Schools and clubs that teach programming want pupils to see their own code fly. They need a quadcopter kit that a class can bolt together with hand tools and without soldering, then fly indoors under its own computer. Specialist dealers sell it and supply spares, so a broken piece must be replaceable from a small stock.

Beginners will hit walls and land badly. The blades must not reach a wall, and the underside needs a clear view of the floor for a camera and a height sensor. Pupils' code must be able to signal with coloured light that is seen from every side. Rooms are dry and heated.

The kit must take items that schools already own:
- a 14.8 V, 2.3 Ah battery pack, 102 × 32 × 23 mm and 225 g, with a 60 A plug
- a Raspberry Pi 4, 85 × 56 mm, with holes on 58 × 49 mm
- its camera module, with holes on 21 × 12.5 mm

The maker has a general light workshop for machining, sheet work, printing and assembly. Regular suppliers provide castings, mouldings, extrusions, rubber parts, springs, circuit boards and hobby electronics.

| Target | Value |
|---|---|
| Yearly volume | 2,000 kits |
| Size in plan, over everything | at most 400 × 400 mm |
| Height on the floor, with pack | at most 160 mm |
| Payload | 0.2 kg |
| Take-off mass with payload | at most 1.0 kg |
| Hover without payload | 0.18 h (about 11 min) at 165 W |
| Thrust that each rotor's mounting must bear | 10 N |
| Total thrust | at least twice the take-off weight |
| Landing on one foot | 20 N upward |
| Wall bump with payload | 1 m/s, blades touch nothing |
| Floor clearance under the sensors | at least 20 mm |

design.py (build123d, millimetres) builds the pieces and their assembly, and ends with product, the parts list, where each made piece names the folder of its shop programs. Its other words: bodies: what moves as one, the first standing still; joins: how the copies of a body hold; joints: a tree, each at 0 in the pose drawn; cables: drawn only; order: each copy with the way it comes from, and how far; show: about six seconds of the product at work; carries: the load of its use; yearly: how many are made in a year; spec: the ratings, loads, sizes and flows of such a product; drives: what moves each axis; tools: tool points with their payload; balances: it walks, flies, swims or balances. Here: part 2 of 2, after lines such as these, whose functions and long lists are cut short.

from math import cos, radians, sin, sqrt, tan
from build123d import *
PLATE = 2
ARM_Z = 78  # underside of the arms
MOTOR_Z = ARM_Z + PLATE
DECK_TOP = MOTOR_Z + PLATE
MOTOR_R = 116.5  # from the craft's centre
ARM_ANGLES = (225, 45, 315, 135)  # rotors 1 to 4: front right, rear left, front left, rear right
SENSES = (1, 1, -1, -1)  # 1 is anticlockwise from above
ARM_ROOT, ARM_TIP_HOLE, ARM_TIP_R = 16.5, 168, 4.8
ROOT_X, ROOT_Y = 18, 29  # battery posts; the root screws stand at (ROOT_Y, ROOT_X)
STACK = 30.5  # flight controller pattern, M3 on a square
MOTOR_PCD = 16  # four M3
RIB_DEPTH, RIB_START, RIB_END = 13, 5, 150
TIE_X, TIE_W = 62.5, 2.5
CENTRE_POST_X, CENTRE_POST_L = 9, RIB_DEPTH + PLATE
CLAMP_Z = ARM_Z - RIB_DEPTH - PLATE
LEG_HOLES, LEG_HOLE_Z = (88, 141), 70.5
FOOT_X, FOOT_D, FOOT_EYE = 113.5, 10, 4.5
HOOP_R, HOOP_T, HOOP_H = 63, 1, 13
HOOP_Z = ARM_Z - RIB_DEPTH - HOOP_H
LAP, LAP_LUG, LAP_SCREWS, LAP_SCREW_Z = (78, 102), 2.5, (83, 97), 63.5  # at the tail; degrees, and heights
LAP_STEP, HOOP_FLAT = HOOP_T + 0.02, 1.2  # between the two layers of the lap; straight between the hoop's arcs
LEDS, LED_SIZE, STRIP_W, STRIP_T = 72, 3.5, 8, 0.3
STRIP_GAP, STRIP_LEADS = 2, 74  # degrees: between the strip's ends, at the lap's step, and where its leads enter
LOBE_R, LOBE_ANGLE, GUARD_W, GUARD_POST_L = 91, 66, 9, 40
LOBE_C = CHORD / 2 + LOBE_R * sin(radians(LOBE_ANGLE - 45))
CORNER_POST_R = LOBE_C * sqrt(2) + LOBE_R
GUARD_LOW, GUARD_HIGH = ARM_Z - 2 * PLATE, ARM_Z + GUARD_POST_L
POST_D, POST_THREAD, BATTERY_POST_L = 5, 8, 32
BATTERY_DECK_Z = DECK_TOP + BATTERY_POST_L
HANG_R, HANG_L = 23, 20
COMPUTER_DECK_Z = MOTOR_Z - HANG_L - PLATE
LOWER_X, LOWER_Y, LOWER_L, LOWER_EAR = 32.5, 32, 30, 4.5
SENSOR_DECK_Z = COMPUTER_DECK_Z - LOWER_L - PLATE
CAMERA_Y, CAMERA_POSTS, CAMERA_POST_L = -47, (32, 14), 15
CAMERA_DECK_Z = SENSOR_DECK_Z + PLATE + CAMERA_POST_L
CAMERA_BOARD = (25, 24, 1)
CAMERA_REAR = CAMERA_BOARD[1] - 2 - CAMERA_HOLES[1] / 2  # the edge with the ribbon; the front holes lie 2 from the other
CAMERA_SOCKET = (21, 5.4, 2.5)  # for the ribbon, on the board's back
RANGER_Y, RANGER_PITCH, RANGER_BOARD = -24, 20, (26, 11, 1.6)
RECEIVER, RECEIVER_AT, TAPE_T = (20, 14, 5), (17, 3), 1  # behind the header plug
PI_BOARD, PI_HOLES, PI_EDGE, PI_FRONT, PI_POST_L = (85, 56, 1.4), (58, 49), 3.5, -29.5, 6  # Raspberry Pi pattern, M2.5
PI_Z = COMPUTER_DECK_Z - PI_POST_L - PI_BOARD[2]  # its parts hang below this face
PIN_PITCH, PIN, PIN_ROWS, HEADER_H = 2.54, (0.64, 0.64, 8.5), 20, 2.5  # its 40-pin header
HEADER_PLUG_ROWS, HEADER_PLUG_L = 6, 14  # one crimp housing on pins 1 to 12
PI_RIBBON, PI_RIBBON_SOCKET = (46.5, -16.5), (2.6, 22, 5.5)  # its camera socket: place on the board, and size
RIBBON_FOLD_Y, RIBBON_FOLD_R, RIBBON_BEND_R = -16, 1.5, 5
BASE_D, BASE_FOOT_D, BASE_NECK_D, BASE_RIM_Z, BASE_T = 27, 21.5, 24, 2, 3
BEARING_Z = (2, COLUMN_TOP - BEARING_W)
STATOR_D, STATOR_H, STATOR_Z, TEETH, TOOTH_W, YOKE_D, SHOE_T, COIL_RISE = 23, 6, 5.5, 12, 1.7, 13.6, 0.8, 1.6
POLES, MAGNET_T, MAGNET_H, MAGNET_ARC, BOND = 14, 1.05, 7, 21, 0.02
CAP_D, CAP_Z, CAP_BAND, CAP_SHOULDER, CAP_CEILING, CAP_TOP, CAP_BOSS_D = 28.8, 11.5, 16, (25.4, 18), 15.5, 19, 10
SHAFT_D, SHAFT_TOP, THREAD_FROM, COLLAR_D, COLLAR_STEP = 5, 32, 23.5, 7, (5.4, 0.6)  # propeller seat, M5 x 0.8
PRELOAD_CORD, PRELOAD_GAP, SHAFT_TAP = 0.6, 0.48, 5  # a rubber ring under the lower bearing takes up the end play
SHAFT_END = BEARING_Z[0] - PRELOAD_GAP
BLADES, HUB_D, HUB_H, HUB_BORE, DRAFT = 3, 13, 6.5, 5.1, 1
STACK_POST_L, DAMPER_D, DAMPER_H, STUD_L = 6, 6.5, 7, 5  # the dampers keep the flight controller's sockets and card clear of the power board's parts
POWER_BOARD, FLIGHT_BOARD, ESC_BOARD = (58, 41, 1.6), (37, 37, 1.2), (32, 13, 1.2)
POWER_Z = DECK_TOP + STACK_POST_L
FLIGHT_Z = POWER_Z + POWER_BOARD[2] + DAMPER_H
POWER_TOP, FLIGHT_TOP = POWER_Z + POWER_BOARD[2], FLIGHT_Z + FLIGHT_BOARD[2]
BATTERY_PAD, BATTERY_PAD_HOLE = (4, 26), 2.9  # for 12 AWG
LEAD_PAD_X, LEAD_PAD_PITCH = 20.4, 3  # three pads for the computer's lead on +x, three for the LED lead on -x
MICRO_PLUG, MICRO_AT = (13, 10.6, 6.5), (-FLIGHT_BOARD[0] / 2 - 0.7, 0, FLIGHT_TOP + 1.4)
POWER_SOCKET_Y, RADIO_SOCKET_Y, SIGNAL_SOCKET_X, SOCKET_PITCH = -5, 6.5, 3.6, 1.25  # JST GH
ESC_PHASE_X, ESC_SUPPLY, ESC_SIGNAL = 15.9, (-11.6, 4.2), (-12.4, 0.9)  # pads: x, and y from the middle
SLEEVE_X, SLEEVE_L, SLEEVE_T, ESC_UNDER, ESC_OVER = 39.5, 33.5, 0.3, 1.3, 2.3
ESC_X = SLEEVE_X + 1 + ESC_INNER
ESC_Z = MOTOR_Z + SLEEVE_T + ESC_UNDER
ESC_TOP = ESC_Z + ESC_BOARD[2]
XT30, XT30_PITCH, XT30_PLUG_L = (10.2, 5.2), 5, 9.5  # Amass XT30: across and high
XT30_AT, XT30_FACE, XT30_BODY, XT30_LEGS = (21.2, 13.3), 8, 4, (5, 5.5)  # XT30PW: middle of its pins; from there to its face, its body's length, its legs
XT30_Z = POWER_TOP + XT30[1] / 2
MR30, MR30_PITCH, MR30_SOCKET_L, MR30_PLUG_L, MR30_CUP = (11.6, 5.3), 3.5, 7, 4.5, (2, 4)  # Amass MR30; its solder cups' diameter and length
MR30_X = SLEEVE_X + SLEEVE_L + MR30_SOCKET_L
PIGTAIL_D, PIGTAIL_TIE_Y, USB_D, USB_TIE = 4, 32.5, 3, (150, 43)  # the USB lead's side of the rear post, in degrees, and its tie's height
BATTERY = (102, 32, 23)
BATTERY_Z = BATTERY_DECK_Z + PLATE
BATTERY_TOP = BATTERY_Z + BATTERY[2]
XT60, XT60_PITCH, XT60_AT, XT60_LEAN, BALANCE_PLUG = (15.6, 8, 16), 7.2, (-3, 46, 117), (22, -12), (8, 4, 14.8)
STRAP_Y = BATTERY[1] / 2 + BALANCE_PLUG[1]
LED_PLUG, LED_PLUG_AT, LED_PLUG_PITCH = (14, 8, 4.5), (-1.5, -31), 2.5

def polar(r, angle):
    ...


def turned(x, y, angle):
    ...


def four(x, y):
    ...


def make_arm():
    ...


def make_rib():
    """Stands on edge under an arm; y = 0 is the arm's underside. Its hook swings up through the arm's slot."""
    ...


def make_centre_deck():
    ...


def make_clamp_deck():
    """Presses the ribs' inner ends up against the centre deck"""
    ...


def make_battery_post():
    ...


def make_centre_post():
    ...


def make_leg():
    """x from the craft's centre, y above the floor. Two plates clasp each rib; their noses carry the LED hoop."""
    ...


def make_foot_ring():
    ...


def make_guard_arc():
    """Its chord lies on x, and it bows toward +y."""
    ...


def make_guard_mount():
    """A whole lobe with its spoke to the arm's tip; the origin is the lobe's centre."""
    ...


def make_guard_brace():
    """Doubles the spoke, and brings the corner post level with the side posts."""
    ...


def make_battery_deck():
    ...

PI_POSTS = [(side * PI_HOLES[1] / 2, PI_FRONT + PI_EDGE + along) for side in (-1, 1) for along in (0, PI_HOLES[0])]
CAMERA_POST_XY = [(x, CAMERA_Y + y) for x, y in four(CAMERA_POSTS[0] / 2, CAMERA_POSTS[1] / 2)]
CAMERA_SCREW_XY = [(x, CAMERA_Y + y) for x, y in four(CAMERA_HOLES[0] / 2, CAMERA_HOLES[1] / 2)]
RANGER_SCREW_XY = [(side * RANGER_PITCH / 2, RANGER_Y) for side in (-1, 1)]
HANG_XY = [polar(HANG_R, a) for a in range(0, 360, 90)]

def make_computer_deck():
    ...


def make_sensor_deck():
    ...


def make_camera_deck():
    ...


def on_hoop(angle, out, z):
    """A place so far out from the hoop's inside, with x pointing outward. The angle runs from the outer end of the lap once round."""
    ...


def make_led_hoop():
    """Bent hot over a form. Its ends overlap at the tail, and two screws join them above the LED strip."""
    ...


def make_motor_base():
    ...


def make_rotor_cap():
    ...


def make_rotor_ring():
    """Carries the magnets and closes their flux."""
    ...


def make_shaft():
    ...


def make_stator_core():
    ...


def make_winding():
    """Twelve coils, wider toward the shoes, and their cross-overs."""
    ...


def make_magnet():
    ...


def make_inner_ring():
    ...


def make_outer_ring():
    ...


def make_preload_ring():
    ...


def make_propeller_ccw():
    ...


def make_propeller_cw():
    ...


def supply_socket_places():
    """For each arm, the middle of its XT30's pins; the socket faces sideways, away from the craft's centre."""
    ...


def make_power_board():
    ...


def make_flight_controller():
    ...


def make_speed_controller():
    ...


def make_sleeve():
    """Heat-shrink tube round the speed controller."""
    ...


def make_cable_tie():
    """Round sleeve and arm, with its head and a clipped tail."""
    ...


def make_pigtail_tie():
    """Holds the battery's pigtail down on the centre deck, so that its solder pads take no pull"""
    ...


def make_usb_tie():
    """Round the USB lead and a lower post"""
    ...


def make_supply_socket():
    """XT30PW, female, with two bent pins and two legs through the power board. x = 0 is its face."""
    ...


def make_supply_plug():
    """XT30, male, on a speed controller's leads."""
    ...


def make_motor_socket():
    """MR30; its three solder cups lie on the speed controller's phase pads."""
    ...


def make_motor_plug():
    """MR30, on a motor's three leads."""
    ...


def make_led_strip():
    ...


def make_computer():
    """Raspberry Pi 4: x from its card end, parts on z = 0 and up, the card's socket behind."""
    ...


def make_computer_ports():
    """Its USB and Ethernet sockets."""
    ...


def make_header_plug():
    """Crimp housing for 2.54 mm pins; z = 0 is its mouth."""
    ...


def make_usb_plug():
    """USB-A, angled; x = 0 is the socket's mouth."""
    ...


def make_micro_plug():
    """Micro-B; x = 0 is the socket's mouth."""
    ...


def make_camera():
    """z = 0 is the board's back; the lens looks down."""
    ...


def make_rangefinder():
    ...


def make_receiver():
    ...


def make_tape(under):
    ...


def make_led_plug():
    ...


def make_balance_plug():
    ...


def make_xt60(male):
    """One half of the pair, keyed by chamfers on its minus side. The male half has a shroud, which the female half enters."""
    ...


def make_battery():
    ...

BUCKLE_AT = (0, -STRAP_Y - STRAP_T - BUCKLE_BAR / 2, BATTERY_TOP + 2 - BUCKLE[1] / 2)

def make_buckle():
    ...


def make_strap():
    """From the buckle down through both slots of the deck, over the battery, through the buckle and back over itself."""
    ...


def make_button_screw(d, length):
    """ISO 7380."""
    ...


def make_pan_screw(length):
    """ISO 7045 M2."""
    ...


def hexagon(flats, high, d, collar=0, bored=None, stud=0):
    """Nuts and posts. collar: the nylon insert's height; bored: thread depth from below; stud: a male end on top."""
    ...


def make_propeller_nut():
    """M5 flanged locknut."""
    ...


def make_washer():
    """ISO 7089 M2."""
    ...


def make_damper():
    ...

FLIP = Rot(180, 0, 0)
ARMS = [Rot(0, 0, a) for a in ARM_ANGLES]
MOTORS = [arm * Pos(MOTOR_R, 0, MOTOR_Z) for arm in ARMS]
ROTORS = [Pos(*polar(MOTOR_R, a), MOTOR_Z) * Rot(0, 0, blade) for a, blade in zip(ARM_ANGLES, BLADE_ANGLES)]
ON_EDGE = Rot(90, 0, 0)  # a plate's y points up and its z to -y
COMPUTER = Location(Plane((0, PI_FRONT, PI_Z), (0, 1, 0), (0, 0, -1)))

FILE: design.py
LEG_BOLTS = [(LEG_HOLES[0], LEG_HOLE_Z), (LEG_HOLES[1], LEG_HOLE_Z), (FOOT_X, FOOT_D / 2)]
GUARD_XY = [turned(LOBE_C * sqrt(2) + LOBE_R * cos(radians(b)), LOBE_R * sin(radians(b)), a) for a in range(45, 360, 90) for b in (-LOBE_ANGLE, 0, LOBE_ANGLE)]
BALANCE_Z = BATTERY_Z + 0.5
SUPPLY_PAIRS = [Pos(0, 0, XT30_Z) * place * Pos(XT30_FACE, 0) for place in supply_socket_places()]
BATTERY_PAIR = Pos(*XT60_AT) * Rot(*XT60_LEAN, 0)
HEADER_PLUG = COMPUTER * Pos(PI_EDGE + PI_HOLES[0] / 2 - (PIN_ROWS - HEADER_PLUG_ROWS) * PIN_PITCH / 2, PI_HOLES[1] / 2, HEADER_H)
USB_POST = Pos(-LOWER_X, LOWER_Y, USB_TIE[1]) * Rot(0, 0, USB_TIE[0] - 90)


def at(points, z, flip=False):
    return [Pos(x, y, z) * (FLIP if flip else Pos()) for x, y in points]


def span(i, z):
    """The guard arc from post i to the next: lobes bow out, waists bow in."""
    a, b = Vector(GUARD_XY[i]), Vector(GUARD_XY[(i + 1) % len(GUARD_XY)])
    return Location(Plane((a + b) / 2 + (0, 0, z), b - a if i % 3 == 2 else a - b, (0, 0, 1)))


if __name__ == "__main__":
    arm, rib, leg, arc, mount, brace = make_arm(), make_rib(), make_leg(), make_guard_arc(), make_guard_mount(), make_guard_brace()
    foot, battery_post, centre_post, sleeve, esc, tie = make_foot_ring(), make_battery_post(), make_centre_post(), make_sleeve(), make_speed_controller(), make_cable_tie()
    base, core, winding, cap, ring, shaft, magnet = make_motor_base(), make_stator_core(), make_winding(), make_rotor_cap(), make_rotor_ring(), make_shaft(), make_magnet()
    inner, outer, washer, prop_nut, damper = make_inner_ring(), make_outer_ring(), make_washer(), make_propeller_nut(), make_damper()
    ccw, cw, preload = make_propeller_ccw(), make_propeller_cw(), make_preload_ring()
    supply_socket, supply_plug, motor_socket, motor_plug = make_supply_socket(), make_supply_plug(), make_motor_socket(), make_motor_plug()
    m3x5, m3x8, m3x10, m3x12 = (make_button_screw(3, length) for length in (5, 8, 10, 12))
    m25x6, m2x4, m2x6 = make_button_screw(2.5, 6), make_pan_screw(4), make_pan_screw(6)
    locknut, m3_nut, m25_nut, m2_nut = hexagon(5.5, 2.4, 3, collar=1.6), hexagon(5.5, 2.4, 3), hexagon(5, 2, 2.5), hexagon(4, 1.6, 2, collar=0.6)
    guard_post, hang_post, lower_post, camera_post = (hexagon(5.5, length, 3) for length in (GUARD_POST_L, HANG_L, LOWER_L, CAMERA_POST_L))
    stack_post, pi_post = hexagon(5.5, STACK_POST_L, 3, bored=5, stud=STUD_L), hexagon(5, PI_POST_L, 2.5, bored=5, stud=STUD_L)
    stack, centre, lower = four(STACK / 2, STACK / 2), [(CENTRE_POST_X, 0), (-CENTRE_POST_X, 0)], four(LOWER_X, LOWER_Y)
    tips = [polar(ARM_TIP_HOLE, a) for a in ARM_ANGLES]
    assembly = Compound(children=[
        Pos(0, 0, MOTOR_Z) * make_centre_deck(),  # Centre deck-1
        *[a * Pos(0, 0, ARM_Z) * arm for a in ARMS],  # Arm
        *[a * Pos(0, PLATE / 2, ARM_Z) * ON_EDGE * rib for a in ARMS],  # Rib
        Pos(0, 0, CLAMP_Z) * make_clamp_deck(),  # Clamp deck-1
        *[p * m3x10 for p in at(four(ROOT_Y, ROOT_X), DECK_TOP)],  # Root screw
        *[p * locknut for p in at(four(ROOT_Y, ROOT_X), ARM_Z, True)],  # Root nut
        *[p * centre_post for p in at(centre, CLAMP_Z + PLATE)],  # Centre post
        *[p * m3x8 for p in at(centre, DECK_TOP) + at(centre, CLAMP_Z, True)],  # Centre screw, thread lock
        *[m * base for m in MOTORS],  # Motor base
        *[m * core for m in MOTORS],  # Stator core
        *[m * winding for m in MOTORS],  # Stator winding
        *[m * Pos(0, 0, z) * outer for m in MOTORS for z in BEARING_Z],  # Bearing outer ring
        *[m * Pos(0, 0, z) * inner for m in MOTORS for z in BEARING_Z],  # Bearing inner ring
        *[m * Pos(*polar(MOTOR_PCD / 2, a), -PLATE) * FLIP * m3x5 for m in MOTORS for a in range(45, 360, 90)],  # Motor screw, thread lock
        *[r * shaft for r in ROTORS[:2]],  # Motor shaft
        *[r * shaft for r in ROTORS[2:]],  # Left-hand motor shaft
        *[r * cap for r in ROTORS],  # Rotor cap
        *[r * ring for r in ROTORS],  # Rotor ring
        *[r * Rot(0, 0, k * 360 / POLES) * magnet for r in ROTORS for k in range(POLES)],  # Rotor magnet
        *[r * Pos(0, 0, SHAFT_END + PRELOAD_GAP / 2) * preload for r in ROTORS],  # Preload ring
        *[r * Pos(0, 0, SHAFT_END - 0.3) * washer for r in ROTORS],  # Shaft washer
        *[r * Pos(0, 0, SHAFT_END - 0.3) * FLIP * m2x4 for r in ROTORS],  # Shaft screw, thread lock
        *[r * Pos(0, 0, CAP_TOP) * ccw for r in ROTORS[:2]],  # Propeller CCW
        *[r * Pos(0, 0, CAP_TOP) * cw for r in ROTORS[2:]],  # Propeller CW
        *[r * Pos(0, 0, CAP_TOP + HUB_H) * prop_nut for r in ROTORS[:2]],  # Bright propeller nut
        *[r * Pos(0, 0, CAP_TOP + HUB_H) * prop_nut for r in ROTORS[2:]],  # Black propeller nut
        *[a * Pos(ESC_X, 0, ESC_Z) * esc for a in ARMS],  # Speed controller
        *[a * Pos(SLEEVE_X, 0, MOTOR_Z) * sleeve for a in ARMS],  # Sleeve
        *[a * Pos(MR30_X, 0, ESC_TOP) * motor_socket for a in ARMS],  # Motor socket
        *[a * Pos(MR30_X, 0, ESC_TOP) * motor_plug for a in ARMS],  # Motor plug
        *[a * Pos(TIE_X, 0, MOTOR_Z) * Rot(0, 0, 180 * (angle == 225)) * tie for a, angle in zip(ARMS, ARM_ANGLES)],  # Cable tie
        *[p * stack_post for p in at(stack, DECK_TOP)],  # Stack post
        *[p * m3x8 for p in at(stack, ARM_Z, True)],  # Stack screw
        Pos(0, 0, POWER_Z) * make_power_board(),  # Power board-1
        *[p * supply_socket for p in SUPPLY_PAIRS],  # Supply socket
        *[p * supply_plug for p in SUPPLY_PAIRS],  # Supply plug
        Pos(0, PIGTAIL_TIE_Y, MOTOR_Z + (PLATE + PIGTAIL_D) / 2) * ON_EDGE * make_pigtail_tie(),  # Pigtail tie-1
        *[p * damper for p in at(stack, FLIGHT_Z - DAMPER_H)],  # Damper
        Pos(0, 0, FLIGHT_Z) * make_flight_controller(),  # Flight controller-1
        Pos(*MICRO_AT) * make_micro_plug(),  # Micro-USB plug-1
        *[p * m3_nut for p in at(stack, FLIGHT_TOP)],  # Stack nut
        Pos(*LED_PLUG_AT, DECK_TOP) * make_tape(LED_PLUG),  # Plug tape-1
        Pos(*LED_PLUG_AT, DECK_TOP + TAPE_T) * make_led_plug(),  # LED plug-1
        *[p * hang_post for p in at(HANG_XY, COMPUTER_DECK_Z + PLATE)],  # Hanging post
        *[p * m3x8 for p in at(HANG_XY, DECK_TOP) + at(HANG_XY, COMPUTER_DECK_Z, True)],  # Hanging screw
        Pos(0, 0, COMPUTER_DECK_Z) * make_computer_deck(),  # Computer deck-1
        *[p * pi_post for p in at(PI_POSTS, COMPUTER_DECK_Z, True)],  # Computer post
        *[p * m25x6 for p in at(PI_POSTS, COMPUTER_DECK_Z + PLATE)],  # Computer screw
        COMPUTER * make_computer(),  # Computer-1
        COMPUTER * make_computer_ports(),  # Computer ports-1
        COMPUTER * Pos(PI_BOARD[0] + 2.5, -19, 12) * make_usb_plug(),  # USB plug-1
        USB_POST * Pos(0, USB_D / 2) * make_usb_tie(),  # USB tie-1
        HEADER_PLUG * make_header_plug(),  # Header plug-1
        *[p * m25_nut for p in at(PI_POSTS, PI_Z, True)],  # Computer nut
        *[p * lower_post for p in at(lower, SENSOR_DECK_Z + PLATE)],  # Lower post
        *[p * m3x8 for p in at(lower, COMPUTER_DECK_Z + PLATE) + at(lower, SENSOR_DECK_Z, True)],  # Lower screw
        Pos(0, 0, SENSOR_DECK_Z) * make_sensor_deck(),  # Sensor deck-1
        *[p * Rot(0, 0, 30) * camera_post for p in at(CAMERA_POST_XY, SENSOR_DECK_Z + PLATE)],  # Camera post
        *[p * m3x8 for p in at(CAMERA_POST_XY, CAMERA_DECK_Z + PLATE) + at(CAMERA_POST_XY, SENSOR_DECK_Z, True)],  # Camera deck screw
        Pos(0, CAMERA_Y, CAMERA_DECK_Z) * make_camera_deck(),  # Camera deck-1
        Pos(0, CAMERA_Y, CAMERA_DECK_Z) * make_camera(),  # Camera-1
        *[p * m2x6 for p in at(CAMERA_SCREW_XY, CAMERA_DECK_Z - CAMERA_BOARD[2], True)],  # Camera screw
        *[p * m2_nut for p in at(CAMERA_SCREW_XY, CAMERA_DECK_Z + PLATE)],  # Camera nut
        Pos(0, RANGER_Y, SENSOR_DECK_Z + PLATE) * make_rangefinder(),  # Rangefinder-1
        *[p * m3x10 for p in at(RANGER_SCREW_XY, SENSOR_DECK_Z, True)],  # Rangefinder screw
        *[p * locknut for p in at(RANGER_SCREW_XY, SENSOR_DECK_Z + PLATE + RANGER_BOARD[2])],  # Rangefinder nut
        Pos(*RECEIVER_AT, SENSOR_DECK_Z + PLATE) * make_tape(RECEIVER),  # Foam tape-1
        Pos(*RECEIVER_AT, SENSOR_DECK_Z + PLATE + TAPE_T) * make_receiver(),  # Receiver-1
        Pos(0, 0, HOOP_Z) * make_led_hoop(),  # LED hoop-1
        *[on_hoop(a, HOOP_T, LAP_SCREW_Z) * Rot(0, 90, 0) * m2x6 for a in LAP_SCREWS],  # Hoop screw
        *[on_hoop(a, -LAP_STEP, LAP_SCREW_Z) * Rot(0, -90, 0) * m2_nut for a in LAP_SCREWS],  # Hoop nut
        Pos(0, 0, HOOP_Z + 0.5) * make_led_strip(),  # LED strip-1
        *[a * Pos(0, y * PLATE, 0) * ON_EDGE * leg for a in ARMS for y in (-0.5, 1.5)],  # Leg
        *[a * Pos(FOOT_X, PLATE / 2, FOOT_D / 2) * ON_EDGE * foot for a in ARMS],  # Foot ring
        *[a * Pos(x, -1.5 * PLATE, z) * ON_EDGE * m3x12 for a in ARMS for x, z in LEG_BOLTS],  # Leg screw
        *[a * Pos(x, 1.5 * PLATE, z) * Rot(-90, 0, 0) * locknut for a in ARMS for x, z in LEG_BOLTS],  # Leg nut
        *[a * Pos(CORNER_POST_R - LOBE_R, 0, GUARD_LOW) * mount for a in ARMS],  # Guard mount
        *[a * Pos((CORNER_POST_R + ARM_TIP_HOLE) / 2, 0, GUARD_LOW + PLATE) * brace for a in ARMS],  # Guard brace
        *[span(i, GUARD_LOW + PLATE) * arc for i in range(2, 12, 3)],  # Guard arc
        *[span(i, GUARD_HIGH + level * PLATE) * arc for level in (0, 1) for i in range(level, 12, 2)],  # Guard arc
        *[p * guard_post for p in at(GUARD_XY, ARM_Z)],  # Guard post
        *[p * m3x10 for p in at(GUARD_XY, GUARD_LOW, True) + at(GUARD_XY, GUARD_HIGH + 2 * PLATE)],  # Guard screw
        *[p * m3x12 for p in at(tips, MOTOR_Z)],  # Tip screw
        *[p * locknut for p in at(tips, GUARD_LOW, True)],  # Tip nut
        *[p * battery_post for p in at(four(ROOT_X, ROOT_Y), DECK_TOP)],  # Battery post
        *[p * m3x10 for p in at(four(ROOT_X, ROOT_Y), ARM_Z, True)],  # Post screw, thread lock
        Pos(0, 0, BATTERY_DECK_Z) * make_battery_deck(),  # Battery deck-1
        *[p * m3x8 for p in at(four(ROOT_X, ROOT_Y), BATTERY_Z)],  # Battery deck screw, nylon patch
        Pos(0, 0, BATTERY_Z) * make_battery(),  # Battery-1
        BATTERY_PAIR * make_xt60(male=False),  # Battery plug-1
        BATTERY_PAIR * make_xt60(male=True),  # Power plug-1
        Pos(-4, BALANCE_PLUG[1] / 2 - STRAP_Y, BALANCE_Z) * make_balance_plug(),  # Balance plug-1
        make_strap(),  # Strap-1
        Pos(*BUCKLE_AT) * make_buckle(),  # Buckle-1
    ])


# ================================================================ wiring
# Rails: 14.8 V (16.8 full) from the pack through the XT60 and 12 AWG leads to the power board: 11 A in hover, 60 A at most. All of it passes the board's shunt.
#        The flight controller reads it and scales the four throttles to hold 60 A, which gives 25 N of thrust; one rotor may take 30 A while the others take less.
#        5 V from three converters on the power board, each behind its own fuse and with its own current limit: 4 A for the computer (3 A), 3 A for the LED strip
#        (2.6 A at full white), 2 A for flight controller and receiver (0.3 A). As the pack sinks, the LEDs stop at 12.2 V, the computer at 8.8 V and the flight controller at 5.9 V.
#        3.3 V from regulators on the flight controller and on each speed controller.
# Motors 1 to 4: a speed controller each (15 A lasting, 30 A for seconds), fed by a thin-walled 18 AWG pair through an XT30 and commanded by a signal pair with its own socket
#        on the flight controller; three 20 AWG phase wires through an MR30. The propeller's wash cools it.
#        It limits its motor to 30 A, cuts it off after 0.5 s without turning, and starts it again only from closed throttle.
# Receiver: 5 V and one serial wire at the flight controller. Camera: ribbon to the computer. Computer to flight controller: USB.
# Header plug: 5 V and ground on pins 4 and 6; the LED strip's data on 12, which reaches the LED plug through the power board; the rangefinder's 3.3 V, I2C and ground on 1, 3, 5 and 9.
# A switch on the radio stops the motors, and only the XT60 isolates. The pack has no protection chip and the motors' rail no fuse, since a cut-out would drop
#        the craft: the flight controller reads the pack's voltage and lands, and the pack is charged on a balancing charger.
# The heading comes from the camera's markers; the compass backs it up, corrected by the measured current.
RED, BLACK, GREY, WHITE = "#7a2420 silicone", "black silicone", "grey silicone", "white PVC"
EAST, WEST, NORTH, SOUTH, RISE, FALL = (1, 0, 0), (-1, 0, 0), (0, 1, 0), (0, -1, 0), (0, 0, 1), (0, 0, -1)


def wire(d, finish, *way):
    """way: points, or (point, direction); a plain point is passed in the line of its neighbours."""
    points = [Vector(p[0] if len(p) == 2 else p) for p in way]
    heading = lambda i: Vector(way[i][1]) if len(way[i]) == 2 else (points[i + 1] - points[i]).normalized() + (points[i] - points[i - 1]).normalized()
    return {"d": d, "finish": finish, "through": [["frame", list(p), list(heading(i).normalized())] for i, p in enumerate(points)]}


def abreast(d, finishes, *way):
    """Wires side by side. way: (middle point, direction, step from one wire to the next)."""
    middle = (len(finishes) - 1) / 2
    return [wire(d, finish, *[(Vector(point) + Vector(step) * (k - middle), heading) for point, heading, step in way]) for k, finish in enumerate(finishes)]


def along(angle, x, z, pitch, way=EAST):
    """A point on a radial line, for wires that lie abreast across it."""
    return (*polar(x, angle), z), (*turned(*way[:2], angle), way[2]), (*polar(pitch, angle + 90), 0)


def header_pin(number):
    """The tip of a pin of the computer's header."""
    return PI_HOLES[1] / 2 + (-1 if number % 2 else 1) * PIN_PITCH / 2, PI_FRONT + PI_EDGE + PI_HOLES[0] / 2 + PIN_PITCH * ((number - 1) // 2 - (PIN_ROWS - 1) / 2), PI_Z - PIN[2]


def arm_wires(angle):
    sx, sy = (1 if v > 0 else -1 for v in polar(1, angle))
    mirrored = lambda way: [[(sx * x, sy * y, z) for x, y, z in item] for item in way]
    phases = abreast(1.8, [BLACK] * 3, along(angle, MR30_X + MR30_PLUG_L, ESC_TOP, MR30_PITCH), along(angle, MOTOR_R - 17, MOTOR_Z + 0.9, 1.9),
                     along(angle, MOTOR_R - 13.6, MOTOR_Z + 0.9, 1.9), along(angle, MOTOR_R - 8.4, MOTOR_Z + STATOR_Z - COIL_RISE, 1.9, (1, 0, 1.7)))
    # The supply leads loop back under their plug, which leaves slack to pull it.
    supply = abreast(1.8, [RED, BLACK][::sx * sy], *mirrored([
        ((XT30_AT[0] + XT30_FACE + XT30_PLUG_L, XT30_AT[1], XT30_Z), EAST, (0, XT30_PITCH, 0)), ((44, 13.4, 93), EAST, (0, 4.2, 0)), ((49.6, 13.5, 87.4), FALL, (0, 3, 0)),
        ((44, 13.2, 81.8), WEST, (0, 2.4, 0)), ((35, 13, 84.3), (-1, 0, 0.15), (0, 2.2, 0)), ((25.4, 21.2, 84.5), (0, 1, -0.12), (7.4, -2.2, 0)),
        *[along(45, x, ESC_TOP + 0.9, -2 * ESC_SUPPLY[1]) for x in (SLEEVE_X, ESC_X + ESC_SUPPLY[0])]]))
    signal = abreast(0.9, [WHITE, GREY][::sx * sy], *mirrored([
        ((SIGNAL_SOCKET_X, FLIGHT_BOARD[1] / 2, FLIGHT_Z - 2.2), NORTH, (SOCKET_PITCH, 0, 0)), ((8, 22.8, FLIGHT_Z - 2.2), EAST, (0, -1.1, 0)), ((19, 23, 91), (1, 0.1, -0.6), (0, -1.1, 0)),
        *[along(45, x, ESC_TOP + z, -2 * ESC_SIGNAL[1], (1, 0, fall)) for x, z, fall in ((SLEEVE_X - 1, 1.7, -0.7), (ESC_X + ESC_SIGNAL[0], 0.45, 0))]]))
    return phases + supply + signal


def battery_wires():
    down = -BATTERY_PAIR.z_axis.direction
    cup = lambda side, z: tuple((BATTERY_PAIR * Pos(side * XT60_PITCH / 2, 0, z)).position)
    leads = [wire(PIGTAIL_D, BLACK, ((-49, 3, BATTERY_TOP - 2.5), (0, 1, 0.4)), (-45, 17, 140), (-31, 31, 141.5), ((-15, 35.5, 141.7), (1, 0.1, -0.1)), (cup(1, XT60[2]), down)),
             wire(PIGTAIL_D, RED, ((-45, 1, BATTERY_TOP - 1), (0.15, 1, 0.35)), (-41, 13, 141), (-32, 24, 140.5), ((-21, 31, 139.3), (1, 0.45, -0.1)), (cup(-1, XT60[2]), down))]
    low, apart = DECK_TOP + PIGTAIL_D / 2, (XT60_PITCH, 0, 0)
    pigtail = abreast(PIGTAIL_D, [RED, BLACK], (cup(0, -XT60[2]), down, BATTERY_PAIR.x_axis.direction * XT60_PITCH), ((0.8, 48.9, 87.6), (-0.1, -1, -1), apart), ((0, 40, low), SOUTH, apart), ((0, PIGTAIL_TIE_Y + 0.5, low), SOUTH, apart),
                      ((0, BATTERY_PAD[1], POWER_Z - PIGTAIL_D / 2), (0, -1, 0.6), (2 * BATTERY_PAD[0], 0, 0)))
    front = BALANCE_PLUG[1] / 2 - STRAP_Y
    balance = [wire(1.1, GREY, ((-BATTERY[0] / 2, -9, 130 + 1.2 * k), WEST), ((-55, -13.5, 129.8 + 1.2 * k), SOUTH), ((-50.5, front, 129.4 + 1.2 * k), (1, 0, 0.1 * k)),
                    (-34, front, 128.3 + (2.2 if k > 0 else 1.2) * k), ((-BALANCE_PLUG[0], front, BALANCE_Z + BALANCE_PLUG[2] / 2 + 1.5 * k), (1, 0, -0.1))) for k in range(-2, 3)]
    return leads + pigtail + balance


def led_wires():
    """Both leads lie close together on the centre deck, outside the stack's posts and away from the compass."""
    (x, y), z, low, ways = LED_PLUG_AT, DECK_TOP + TAPE_T + LED_PLUG[2] / 2, DECK_TOP + 0.7, (0, LED_PLUG_PITCH, 0)
    feed = abreast(1.2, [WHITE, BLACK, RED], ((-LEAD_PAD_X, 0, POWER_Z - 0.6), WEST, (0, LEAD_PAD_PITCH, 0)), ((-26.7, -5.4, 85), (0, -1, -0.6), (-1.4, 1.2, 0)),
                   ((-23, -14.5, low), (0.4, -1, 0), (-1.3, -0.4, 0)), ((-18, -21, 83), (1, -1, 0.1), (-0.9, -0.9, 0)), ((-13.8, -26.5, 84.4), (0.55, -1, 0.2), (-0.6, -1.7, 0)),
                   ((x - LED_PLUG[0] / 2, y, z), EAST, (0, -LED_PLUG_PITCH, 0)))
    outside = on_hoop(360 + STRIP_LEADS, HOOP_T + 0.9, 0).position.length
    lead = abreast(1.2, [RED, BLACK, WHITE], ((x + LED_PLUG[0] / 2, y, z), EAST, ways), ((13, -26, 83.8), (1, 1.1, -0.25), (-0.7, 1.3, 0)), ((19.5, -21, low), (1, 0.7, 0), (-0.7, 1.1, 0)),
                   ((23.5, -14.5, low), (0.4, 1, 0), (-1.2, 0.5, 0)), ((36, -7, low), EAST, (0, 1.3, 0)), ((45, -4, 75), (0.3, 0.7, -1), (-0.8, 1, 0.5)),
                   ((41, 14, 63.5), (-0.6, 1, -0.1), (-1.1, -0.7, 0)), ((21, 36, 63), (-0.7, 1, 0), (-1.1, -0.7, 0)), along(STRIP_LEADS, 50, 64, 1.3, (1, 0, 0.4)),
                   along(STRIP_LEADS, outside - 4, HOOP_Z + HOOP_H + 3, 1.3), along(STRIP_LEADS, outside, HOOP_Z + HOOP_H - 1, 1.3, FALL), along(STRIP_LEADS, outside, HOOP_Z + STRIP_W, 1.3, FALL))
    return feed + lead


def ribbon_fold(start, before, after):
    """Half a turn downward about a crease at 45 degrees, which takes a flat cable from one heading to the other."""
    crease, across = (Vector(before) + after).normalized(), (Vector(before) - after).normalized()
    half = crease * RIBBON_FOLD_R * radians(90) + Vector(FALL) * RIBBON_FOLD_R
    return [(start, before), (start + half + across * RIBBON_FOLD_R, crease + FALL), (start + half * 2, after)]


def camera_ribbon():
    """15 ways, 16 wide and 80 long. It can't bend edgewise, so two folds step it across to the computer's socket"""
    x, y, z, r = PI_RIBBON[1], PI_FRONT + PI_RIBBON[0], CAMERA_DECK_Z + CAMERA_SOCKET[2] / 2, RIBBON_BEND_R
    first = ribbon_fold(Vector(0, RIBBON_FOLD_Y, z), NORTH, WEST)
    turn = first[-1][0]
    second = ribbon_fold(Vector(x - turn.X, turn.Y, turn.Z), WEST, NORTH)
    low = second[-1][0].Z
    return wire(0.3, WHITE, ((0, CAMERA_Y + CAMERA_REAR, z), NORTH), *first, *second, ((x, y - r, low), NORTH), ((x, y, low + r), RISE), ((x, y, PI_Z - PI_RIBBON_SOCKET[2]), RISE))


def stack_wires():
    edge, ways, socket_z = POWER_BOARD[0] / 2, (0, SOCKET_PITCH, 0), FLIGHT_TOP + 2.2
    power = abreast(0.9, [WHITE] * 6, ((edge, 0, POWER_TOP + 2.2), EAST, ways), ((edge + 4.2, -2, POWER_TOP + 6.3), (0, -0.3, 1), ways), ((edge, -4.3, socket_z + 1), (-1, -0.2, 0), ways),
                    ((FLIGHT_BOARD[0] / 2, POWER_SOCKET_Y, socket_z), WEST, ways))
    under = lambda pin, x, drop: (x, header_pin(pin)[1], PI_Z - HEADER_H - HEADER_PLUG_L - drop)
    into = lambda pin: [(under(pin, header_pin(pin)[0], 0), RISE), (header_pin(pin), RISE)]
    computer = [wire(d, finish, ((LEAD_PAD_X, k * LEAD_PAD_PITCH, POWER_Z - d / 2), EAST), ((34, 1.8 * k - 0.5, POWER_Z - 1.5), (1, -0.1, -0.2)), ((39.5, 1.8 * k - 1, 79), FALL),
                     ((39.5, 2.5 * k - 10, 50), (0, -0.4, -1)), (under(pin, 38, -1), FALL), (under(pin, 31, 5), WEST), *into(pin))
                for k, pin, d, finish in ((-1, 4, 1.5, RED), (0, 6, 1.5, BLACK), (1, 12, 0.9, WHITE))]
    ranger = [wire(0.9, GREY, ((3 - 2 * k, RANGER_Y + 2.5, SENSOR_DECK_Z + PLATE + RANGER_BOARD[2] + 3), RISE), ((3 - 2 * k, RANGER_Y + 5.8, 35.9), NORTH),
                   ((7.5, RANGER_Y + 9.5 + 1.4 * k, 35), (1, 0, -0.3)), (under(pin, 19.5, 3.7), EAST), *into(pin)) for k, pin in enumerate((1, 3, 5, 9))]
    usb = wire(USB_D, BLACK, ((-26.5, PI_FRONT + PI_BOARD[0] + 9, PI_Z - 12), WEST), ((-37, 54, 34), (0, -1, -0.3)), ((-36.6, 44, 32.5), SOUTH),
               ((USB_POST * Pos(0, (5.5 + USB_D) / 2)).position, RISE), (-41, 29, 57), (-42, 13, 69), ((-42, 0, 88.5), RISE), ((MICRO_AT[0] - MICRO_PLUG[0], *MICRO_AT[1:]), EAST))
    rx, ry, rz = RECEIVER_AT[0] + RECEIVER[0] / 2, RECEIVER_AT[1], SENSOR_DECK_Z + PLATE + TAPE_T + RECEIVER[2] / 2
    radio = abreast(0.9, [WHITE, RED, BLACK], ((rx, ry + 2, rz), EAST, ways), ((38, 5, 42), RISE, ways), ((38, 5, 90), RISE, ways), ((29, RADIO_SOCKET_Y, socket_z), WEST, ways),
                    ((FLIGHT_BOARD[0] / 2, RADIO_SOCKET_Y, socket_z), WEST, ways))
    aerial = wire(1, BLACK, ((rx, ry - 4, rz), EAST), (42, -8, 29.5), ((52, -20, 27), (1, -1, -0.1)))
    return power + computer + ranger + radio + [usb, camera_ribbon(), aerial]


# ================================================================ order of assembly
def copies(name, count, first=1):
    return [f"{name}-{n}" for n in range(first, first + count)]


def put(names, way=RISE, travel=20, **more):
    return {"put": names if isinstance(names, list) else [names], "from": list(way), "travel": travel, **more}


def shaft_copy(n):
    """A stopped blade tightens its nut: the clockwise rotors have left-hand threads."""
    return f"Motor shaft-{n}" if SENSES[n - 1] > 0 else f"Left-hand motor shaft-{n - 2}"


def motor_rotor(n):
    own = ["Rotor cap", "Rotor ring", "Preload ring", "Shaft washer", "Shaft screw, thread lock"]
    return [shaft_copy(n), *(f"{name}-{n}" for name in own), *copies("Rotor magnet", POLES, POLES * (n - 1) + 1), *copies("Bearing inner ring", 2, 2 * n - 1)]


def motor_steps(n):
    motor = [f"Motor base-{n}", f"Stator core-{n}", f"Stator winding-{n}", *copies("Bearing outer ring", 2, 2 * n - 1), *motor_rotor(n)]
    return [{"group": f"arm {n}", "steps": [{"put": [f"Arm-{n}"]}, put(motor, RISE, 10), put(copies("Motor screw, thread lock", 4, 4 * n - 3), FALL, 10)]}, put(f"@arm {n}", FALL, 10)]


def rib_step(n, angle):
    return put(f"Rib-{n}", (*polar(-0.5, angle), -0.866), 25, turn={"at": [*polar(RIB_END, angle), ARM_Z], "axis": [*polar(1, angle - 90), 0], "angle": 60})


def esc_steps(n, angle):
    """Socket, supply leads and signal leads are soldered on the bench, before the sleeve is shrunk. On the craft all three are only plugged in."""
    sideways = EAST if cos(radians(angle)) > 0 else WEST
    return [{"group": f"speed controller {n}", "steps": [{"put": [f"Speed controller-{n}"]}, put(f"Motor socket-{n}", RISE, 8), {"put": [f"Sleeve-{n}"], "in_place": "threaded"}]},
            put(f"@speed controller {n}", RISE, 10), {"put": [f"Cable tie-{n}"], "in_place": "tied"},
            put(f"Motor plug-{n}", (*polar(1, angle), 0), 8), put(f"Supply plug-{n}", sideways, 10)]

def leg_steps(n, angle):
    """The plates pass under the motor screws' heads, rise against the arm, and slide their noses into the hoop."""
    out, side = Vector(*polar(1, angle)), Vector(*polar(1, angle + 90))
    return [{"put": copies("Leg", 2, 2 * n - 1), "path": [list(out * 5.5), [0, 0, -2], list(out * 100)]},
            put(f"Foot ring-{n}", FALL, 12), put(copies("Leg screw", 3, 3 * n - 2), -side, 14), put(copies("Leg nut", 3, 3 * n - 2), side, 8)]


NUMBERED = list(enumerate(ARM_ANGLES, 1))
ORDER = [
    {"put": ["Centre deck-1"]},
    *[step for n, _ in NUMBERED for step in motor_steps(n)],
    put(copies("Root screw", 4)), put(copies("Root nut", 4), FALL),
    put(copies("Centre post", 2), FALL), put(copies("Centre screw, thread lock", 2)),
    put(copies("Hanging post", 4), FALL), put(copies("Hanging screw", 4)),
    put(copies("Stack post", 4)), put(copies("Stack screw", 4), FALL),
    put(copies("Battery post", 4)), put(copies("Post screw, thread lock", 4), FALL),
    *[rib_step(*arm) for arm in NUMBERED],
    put("Clamp deck-1", FALL), put(copies("Centre screw, thread lock", 2, 3), FALL),
    # The power board gets its sockets, the battery's pigtail and the leads for computer and LEDs on the bench; nothing is soldered on the craft.
    {"group": "power board", "steps": [{"put": ["Power board-1"]}, put(copies("Supply socket", 4), RISE, 8), put("Power plug-1", NORTH, 30)]},
    put("@power board", RISE, 35), {"put": ["Pigtail tie-1"], "in_place": "tied"}, put("Plug tape-1", RISE, 35), put("LED plug-1", RISE, 35),
    *[step for arm in NUMBERED for step in esc_steps(*arm)],
    put(copies("Damper", 4)), put("Flight controller-1"), put(copies("Stack nut", 4)), put("Micro-USB plug-1", WEST),
    {"group": "computer deck", "steps": [
        {"put": ["Computer deck-1"]}, put(copies("Computer post", 4), FALL), put(copies("Computer screw", 4)), put(copies("Lower post", 4), FALL), put(copies("Lower screw", 4))]},
    put("@computer deck", FALL), put(copies("Hanging screw", 4, 5), FALL),
    {"group": "hoop", "steps": [
        {"put": ["LED hoop-1"]}, *[put(f"Hoop {name}-{k}", (*polar(way, a), 0), 8) for k, a in enumerate(LAP_SCREWS, 1) for name, way in (("screw", 1), ("nut", -1))],
        {"put": ["LED strip-1"], "in_place": "wound"}]},
    put("@hoop", FALL, 45), *[step for arm in NUMBERED for step in leg_steps(*arm)],
    put(["Computer-1", "Computer ports-1"], FALL, 60), put(copies("Computer nut", 4), FALL), put("Header plug-1", FALL),
    put("USB plug-1", NORTH), {"put": ["USB tie-1"], "in_place": "tied"},
    {"group": "camera", "steps": [{"put": ["Camera deck-1"]}, put("Camera-1", FALL), put(copies("Camera screw", 4), FALL), put(copies("Camera nut", 4)),
                                  put(copies("Camera post", 4), FALL), put(copies("Camera deck screw", 4))]},
    {"group": "sensor deck", "steps": [
        {"put": ["Sensor deck-1"]}, put("Rangefinder-1"), put(copies("Rangefinder screw", 2), FALL), put(copies("Rangefinder nut", 2)), put("Foam tape-1"), put("Receiver-1"),
        put("@camera"), put(copies("Camera deck screw", 4, 5), FALL)]},
    put("@sensor deck", FALL, 50), put(copies("Lower screw", 4, 5), FALL),
    {"group": "guard", "steps": [
        {"put": copies("Guard mount", 4)}, put(copies("Guard brace", 4) + copies("Guard arc", 4)), put(copies("Guard post", 12)), put(copies("Guard screw", 12), FALL),
        put(copies("Guard arc", 6, 5)), put(copies("Guard arc", 6, 11)), put(copies("Guard screw", 12, 13))]},
    put("@guard", FALL, 130), put(copies("Tip screw", 4)), put(copies("Tip nut", 4), FALL),
    put("Battery deck-1"), put(copies("Battery deck screw, nylon patch", 4)),
    put(copies("Propeller CCW", 2) + copies("Propeller CW", 2), RISE, 14), put(copies("Bright propeller nut", 2) + copies("Black propeller nut", 2), RISE, 12),
    put("Battery-1"), put("Balance plug-1", RISE, 30), put("Buckle-1", SOUTH), {"put": ["Strap-1"], "in_place": "threaded"}, put("Battery plug-1", BATTERY_PAIR.z_axis.direction, 25)]


# ================================================================ product
def thread(d, start, end, male=False, x=0, y=0):
    return {"male": male, "d": d, "pitch": {2: 0.4, 2.5: 0.45, 3: 0.5, 5: 0.8}[d], "from": [x, y, start], "to": [x, y, end]}


def made(folder, material, finish, **more):
    return {"folder": folder, "material": material, "finish": finish, **more}


def bought(name, material, finish, grams, **more):
    return {"bought": name, "material": material, "finish": finish, "grams": grams, **more}


def standard(name, finish="blackened steel"):
    return {"bought": name, "finish": finish}


def nylon_post(length):
    return bought(f"nylon hexagon standoff M3 x {length}, female both ends", "PA6", "black plastic", round(0.022 * length, 2), threads=[thread(3, 0, length)])


def motor_part(material, finish, grams, **more):
    return bought(MOTOR, material, finish, grams, **more)


def rotor_body(n):
    return motor_rotor(n) + ([f"Propeller CCW-{n}", f"Bright propeller nut-{n}"] if SENSES[n - 1] > 0 else [f"Propeller CW-{n - 2}", f"Black propeller nut-{n - 2}"])


def drive_joins(n):
    return [[f"Motor socket-{n}", f"Speed controller-{n}", "solder"], [f"Supply socket-{n}", "Power board-1", "solder"], [f"Cable tie-{n}", f"Sleeve-{n}", "tie"],
            # Contact springs hold these plugs, and they pull out by hand
            [f"Motor plug-{n}", f"Motor socket-{n}", "press"], [f"Supply plug-{n}", f"Supply socket-{n}", "press"]]


CARBON = ("phenolic laminate", "#1e1e20 plastic")
CLEAR, ALUMINIUM = ("PC", "clear"), "aluminium 6061-T6"
MOTOR = "brushless outrunner motor 2306, 2400 rpm/V, 14.8 V 30 A, M5 shaft; sold in fours, two with right-hand and two with left-hand thread"
PI, STRAP = "Raspberry Pi 4 Model B computer 5 V 3 A, with microSD card", "hook-and-loop battery strap 20 x 200 with buckle"
PROP_NUT = "flanged nylon-insert locknut M5, low"
PROP_THREAD, NUT_THREAD, SHAFT_END_THREAD, LEFT = thread(5, THREAD_FROM, SHAFT_TOP, True), thread(5, 0, 4.4), thread(2, SHAFT_END, SHAFT_END + SHAFT_TAP), {"left": True}
HOVER_TURNS, FULL_THRUST = 4 * 360, 10

product = {
    "name": "Programmable quadcopter",
    "yearly": 2000,
    "pieces": {
        "Centre deck": made("centre_deck", *CARBON), "Arm": made("arm", *CARBON), "Rib": made("rib", *CARBON), "Clamp deck": made("clamp_deck", *CARBON),
        "Leg": made("leg", *CLEAR), "Guard arc": made("guard_arc", *CLEAR), "Guard mount": made("guard_mount", *CLEAR), "Guard brace": made("guard_brace", *CLEAR),
        "Battery deck": made("battery_deck", *CLEAR), "Computer deck": made("computer_deck", *CLEAR), "Sensor deck": made("sensor_deck", *CLEAR),
        "Camera deck": made("camera_deck", *CLEAR), "LED hoop": made("led_hoop", *CLEAR),
        "Foot ring": made("foot_ring", "silicone", "light grey rubber"),
        "Battery post": made("battery_post", ALUMINIUM, "#242426 anodised", threads=[thread(3, 0, POST_THREAD), thread(3, BATTERY_POST_L, BATTERY_POST_L - POST_THREAD)]),
        "Centre post": made("centre_post", ALUMINIUM, "#242426 anodised", threads=[thread(3, 0, CENTRE_POST_L)]),
        "Propeller CCW": made("propeller_ccw", "PA6-GF30", "#2c2c2e plastic"), "Propeller CW": made("propeller_cw", "PA6-GF30", "#2c2c2e plastic"),
        "Power board": made("power_board", "FR4", "black plastic"), "Flight controller": made("flight_controller", "FR4", "black plastic"),
        "Speed controller": made("speed_controller", "FR4", "black plastic"),
        "Motor base": motor_part(ALUMINIUM, "#77787a anodised", 2.8, threads=[thread(3, 0, BASE_T, False, *polar(MOTOR_PCD / 2, a)) for a in range(45, 360, 90)]),
        "Stator core": motor_part("electrical steel M270-35A", "#39443c paint", 7.6), "Stator winding": motor_part("copper", "copper", 4.8),
        "Rotor cap": motor_part("aluminium 7075-T6", "#77787a anodised", 4.5), "Rotor ring": motor_part("mild steel S235", "nickel", 5),
        "Motor shaft": motor_part("stainless steel 420", "stainless steel", 4.3, threads=[PROP_THREAD, SHAFT_END_THREAD]),
        "Left-hand motor shaft": motor_part("stainless steel 420", "stainless steel", 4.3, threads=[PROP_THREAD | LEFT, SHAFT_END_THREAD]),
        "Rotor magnet": motor_part("steel", "nickel", 0.25),
        "Bearing outer ring": motor_part("bearing steel 100Cr6", "steel", 0.7), "Bearing inner ring": motor_part("bearing steel 100Cr6", "steel", 0.3),
        "Preload ring": motor_part("rubber NBR", "black rubber", 0.01), "Shaft washer": motor_part("steel", "steel", 0.04),
        "Shaft screw, thread lock": motor_part("steel", "blackened steel", 0.2, threads=[thread(2, 0, -4, True)]),
        "Bright propeller nut": bought(PROP_NUT, "aluminium 7075-T6", "aluminium", 0.8, threads=[NUT_THREAD]),
        "Black propeller nut": bought(f"{PROP_NUT}, left-hand", "aluminium 7075-T6", "#242426 anodised", 0.8, threads=[NUT_THREAD | LEFT]),
        "Motor screw, thread lock": standard("ISO7380 M3x5"),
        **{name: standard("ISO7380 M3x8") for name in ("Centre screw, thread lock", "Stack screw", "Battery deck screw, nylon patch")},
        **{name: bought("nylon button-head screw M3 x 8", "PA6", "black plastic", 0.09, threads=[thread(3, 0, -8, True)]) for name in ("Hanging screw", "Lower screw", "Camera deck screw")},
        **{name: standard("ISO7380 M3x10") for name in ("Root screw", "Rangefinder screw", "Guard screw", "Post screw, thread lock")},
        **{name: standard("ISO7380 M3x12") for name in ("Leg screw", "Tip screw")},
        **{name: standard("ISO10511 M3") for name in ("Root nut", "Leg nut", "Tip nut", "Rangefinder nut")},
        "Computer screw": standard("ISO7380 M2.5x6"), "Camera screw": standard("ISO7045 M2x6"), "Camera nut": standard("ISO10511 M2"),
        "Hoop screw": standard("ISO7045 M2x6"), "Hoop nut": standard("ISO10511 M2"),
        "Guard post": nylon_post(GUARD_POST_L), "Hanging post": nylon_post(HANG_L), "Lower post": nylon_post(LOWER_L), "Camera post": nylon_post(CAMERA_POST_L),
        "Stack post": bought("nylon hexagon standoff M3 x 6, male and female", "PA6", "black plastic", 0.2, threads=[thread(3, 0, 5), thread(3, STACK_POST_L, STACK_POST_L + STUD_L, True)]),
        "Computer post": bought("nylon hexagon standoff M2.5 x 6, male and female", "PA6", "black plastic", 0.15, threads=[thread(2.5, 0, 5), thread(2.5, PI_POST_L, PI_POST_L + STUD_L, True)]),
        "Stack nut": bought("nylon hexagon nut M3", "PA6", "white plastic", 0.05, threads=[thread(3, 0, 2.4)]),
        "Computer nut": bought("nylon hexagon nut M2.5", "PA6", "black plastic", 0.04, threads=[thread(2.5, 0, 2)]),
        "Damper": bought("anti-vibration bobbin M3, 6.5 x 7, rubber on brass ends", "brass C360", "dark grey rubber", 0.7, threads=[thread(3, 0, DAMPER_H - 1.5), thread(3, DAMPER_H, DAMPER_H + STUD_L, True)]),
        "Sleeve": bought("heat-shrink tube, 25 flat before shrinking", "PVC", "#dcdcdc plastic", 0.55, flexible=True),
        **{name: bought("cable tie 2.5 x 100", "PA6", "black plastic", 0.2, flexible=True) for name in ("Cable tie", "Pigtail tie", "USB tie")},
        "Supply socket": bought("XT30PW angled board socket, female, 30 A", "PA6", "#5a5a5a plastic", 1.3), "Supply plug": bought("XT30 plug, male, 30 A", "PA6", "#3a3a3a plastic", 0.9),
        "Motor socket": bought("MR30 three-pole plug, male, 30 A", "PA6", "#b4b4b4 plastic", 1.2), "Motor plug": bought("MR30 three-pole plug, female, 30 A", "PA6", "#707070 plastic", 1.3),
        "Header plug": bought("crimp housing, 2 x 6 ways, 2.54 pitch, 3 A", "PA6", "black plastic", 1.2),
        "LED strip": bought("addressable LED strip 5 V 13 W, 72 LEDs, data input for 3.3 V logic (high from 2.8 V), self-adhesive", "PET", "white plastic", 9, flexible=True),
        "LED plug": bought("three-way inline plug and socket, 2.5 pitch, 3 A", "PA6", "grey plastic", 1),
        "Computer": bought(PI, "FR4", "#24382b plastic", 30), "Computer ports": bought(PI, "stainless steel 304", "stainless steel", 16),
        "USB plug": bought("USB-A angle plug of the flight controller's lead", "PVC", "black plastic", 4),
        "Micro-USB plug": bought("micro-B plug of the flight controller's lead", "PVC", "black plastic", 1.5),
        "Camera": bought("camera module OV5647, 5 megapixel, wide-angle lens, 3.3 V", "FR4", "black plastic", 9),
        "Rangefinder": bought("laser rangefinder module VL53L1X, 4 m, 3.3 V", "FR4", "#2a2a3a plastic", 1.5),
        "Receiver": bought("radio receiver 2.4 GHz, serial output, 5 V", "PVC", "grey plastic", 2.5),
        "Foam tape": bought("double-sided foam tape 1 mm", "foam", "white plastic", 0.1), "Plug tape": bought("double-sided foam tape 1 mm", "foam", "black plastic", 0.05),
        "Battery": bought("lithium polymer battery 4S 14.8 V 2.3 Ah 45C", "PVC", "#c6c6c8 plastic", 225),
        "Battery plug": bought("XT60 plug, female, 60 A", "PA6", "#3a3a3a plastic", 4), "Power plug": bought("XT60 plug, male, 60 A", "PA6", "#3a3a3a plastic", 3.5),
        "Balance plug": bought("JST-XH balance plug, five ways", "PA6", "white plastic", 0.4),
        "Strap": bought(STRAP, "fabric", "#222222 fabric", 3.5, flexible=True), "Buckle": bought(STRAP, "acetal (POM)", "black plastic", 0.6)},
    "bodies": {"frame": ["Centre deck-1"], **{f"rotor {n}": rotor_body(n) for n, _ in NUMBERED}},
    "joins": [*[join for n, _ in NUMBERED for join in drive_joins(n)],
              ["LED strip-1", "LED hoop-1", "glue"], ["Foam tape-1", "Sensor deck-1", "glue"], ["Receiver-1", "Foam tape-1", "glue"],
              ["Plug tape-1", "Centre deck-1", "glue"], ["LED plug-1", "Plug tape-1", "glue"], ["Pigtail tie-1", "Centre deck-1", "tie"], ["USB tie-1", "Lower post-2", "tie"],
              ["Computer ports-1", "Computer-1", "solder"],
              # The strap closes by hook and loop, and comes undone by hand
              ["Strap-1", "Battery-1", "tie"],
              # Contact springs hold these plugs, and they pull out by hand
              ["USB plug-1", "Computer ports-1", "press"], ["Header plug-1", "Computer-1", "press"], ["Battery plug-1", "Power plug-1", "press"]],
    "joints": [{"name": f"rotor {n}", "type": "hinge", "on": "frame", "moves": f"rotor {n}", "at": [*polar(MOTOR_R, a), MOTOR_Z + STATOR_Z], "axis": [0, 0, SENSES[n - 1]]} for n, a in NUMBERED],
    # Hover takes about 11,400 rpm and 0.023 N m; full throttle gives 10 N a rotor at 25,300 rpm and 30 A, and more speed on a full pack.
    "drives": [{"joint": f"rotor {n}", "by": [f"Stator core-{n}", f"Rotor ring-{n}"], "rated": 0.06, "peak": 0.11, "speed": 27000 * 6} for n, _ in NUMBERED],
    "tools": [{"on": "Sensor deck-1", "at": [0, -2, SENSOR_DECK_Z], "payload_kg": 0.2}],
    "carries": [{"on": ["Sensor deck-1"], "newtons": 2}],
    "balances": True,
    "cables": [*[w for a in ARM_ANGLES for w in arm_wires(a)], *battery_wires(), *led_wires(), *stack_wires()],
    "order": ORDER,
    "show": [{"light": True, "seconds": 0.5},
             {"move": {f"rotor {n}": 360 for n, _ in NUMBERED}, "seconds": 1.5},
             {"move": {f"rotor {n}": 360 + HOVER_TURNS for n, _ in NUMBERED}, "seconds": 2, "steady": True},
             {"move": {f"rotor {n}": 360 + HOVER_TURNS * (2.25 if SENSES[n - 1] > 0 else 1.75) for n, _ in NUMBERED}, "seconds": 2, "steady": True}],
    "spec": {"size": [355, 355, None], "grams": 800, "volts": 14.8, "watts": 165, "run_hours": 0.18,
             "loads": [{"on": f"Motor base-{n}", "newtons": FULL_THRUST, "way": list(RISE)} for n, _ in NUMBERED]},
}
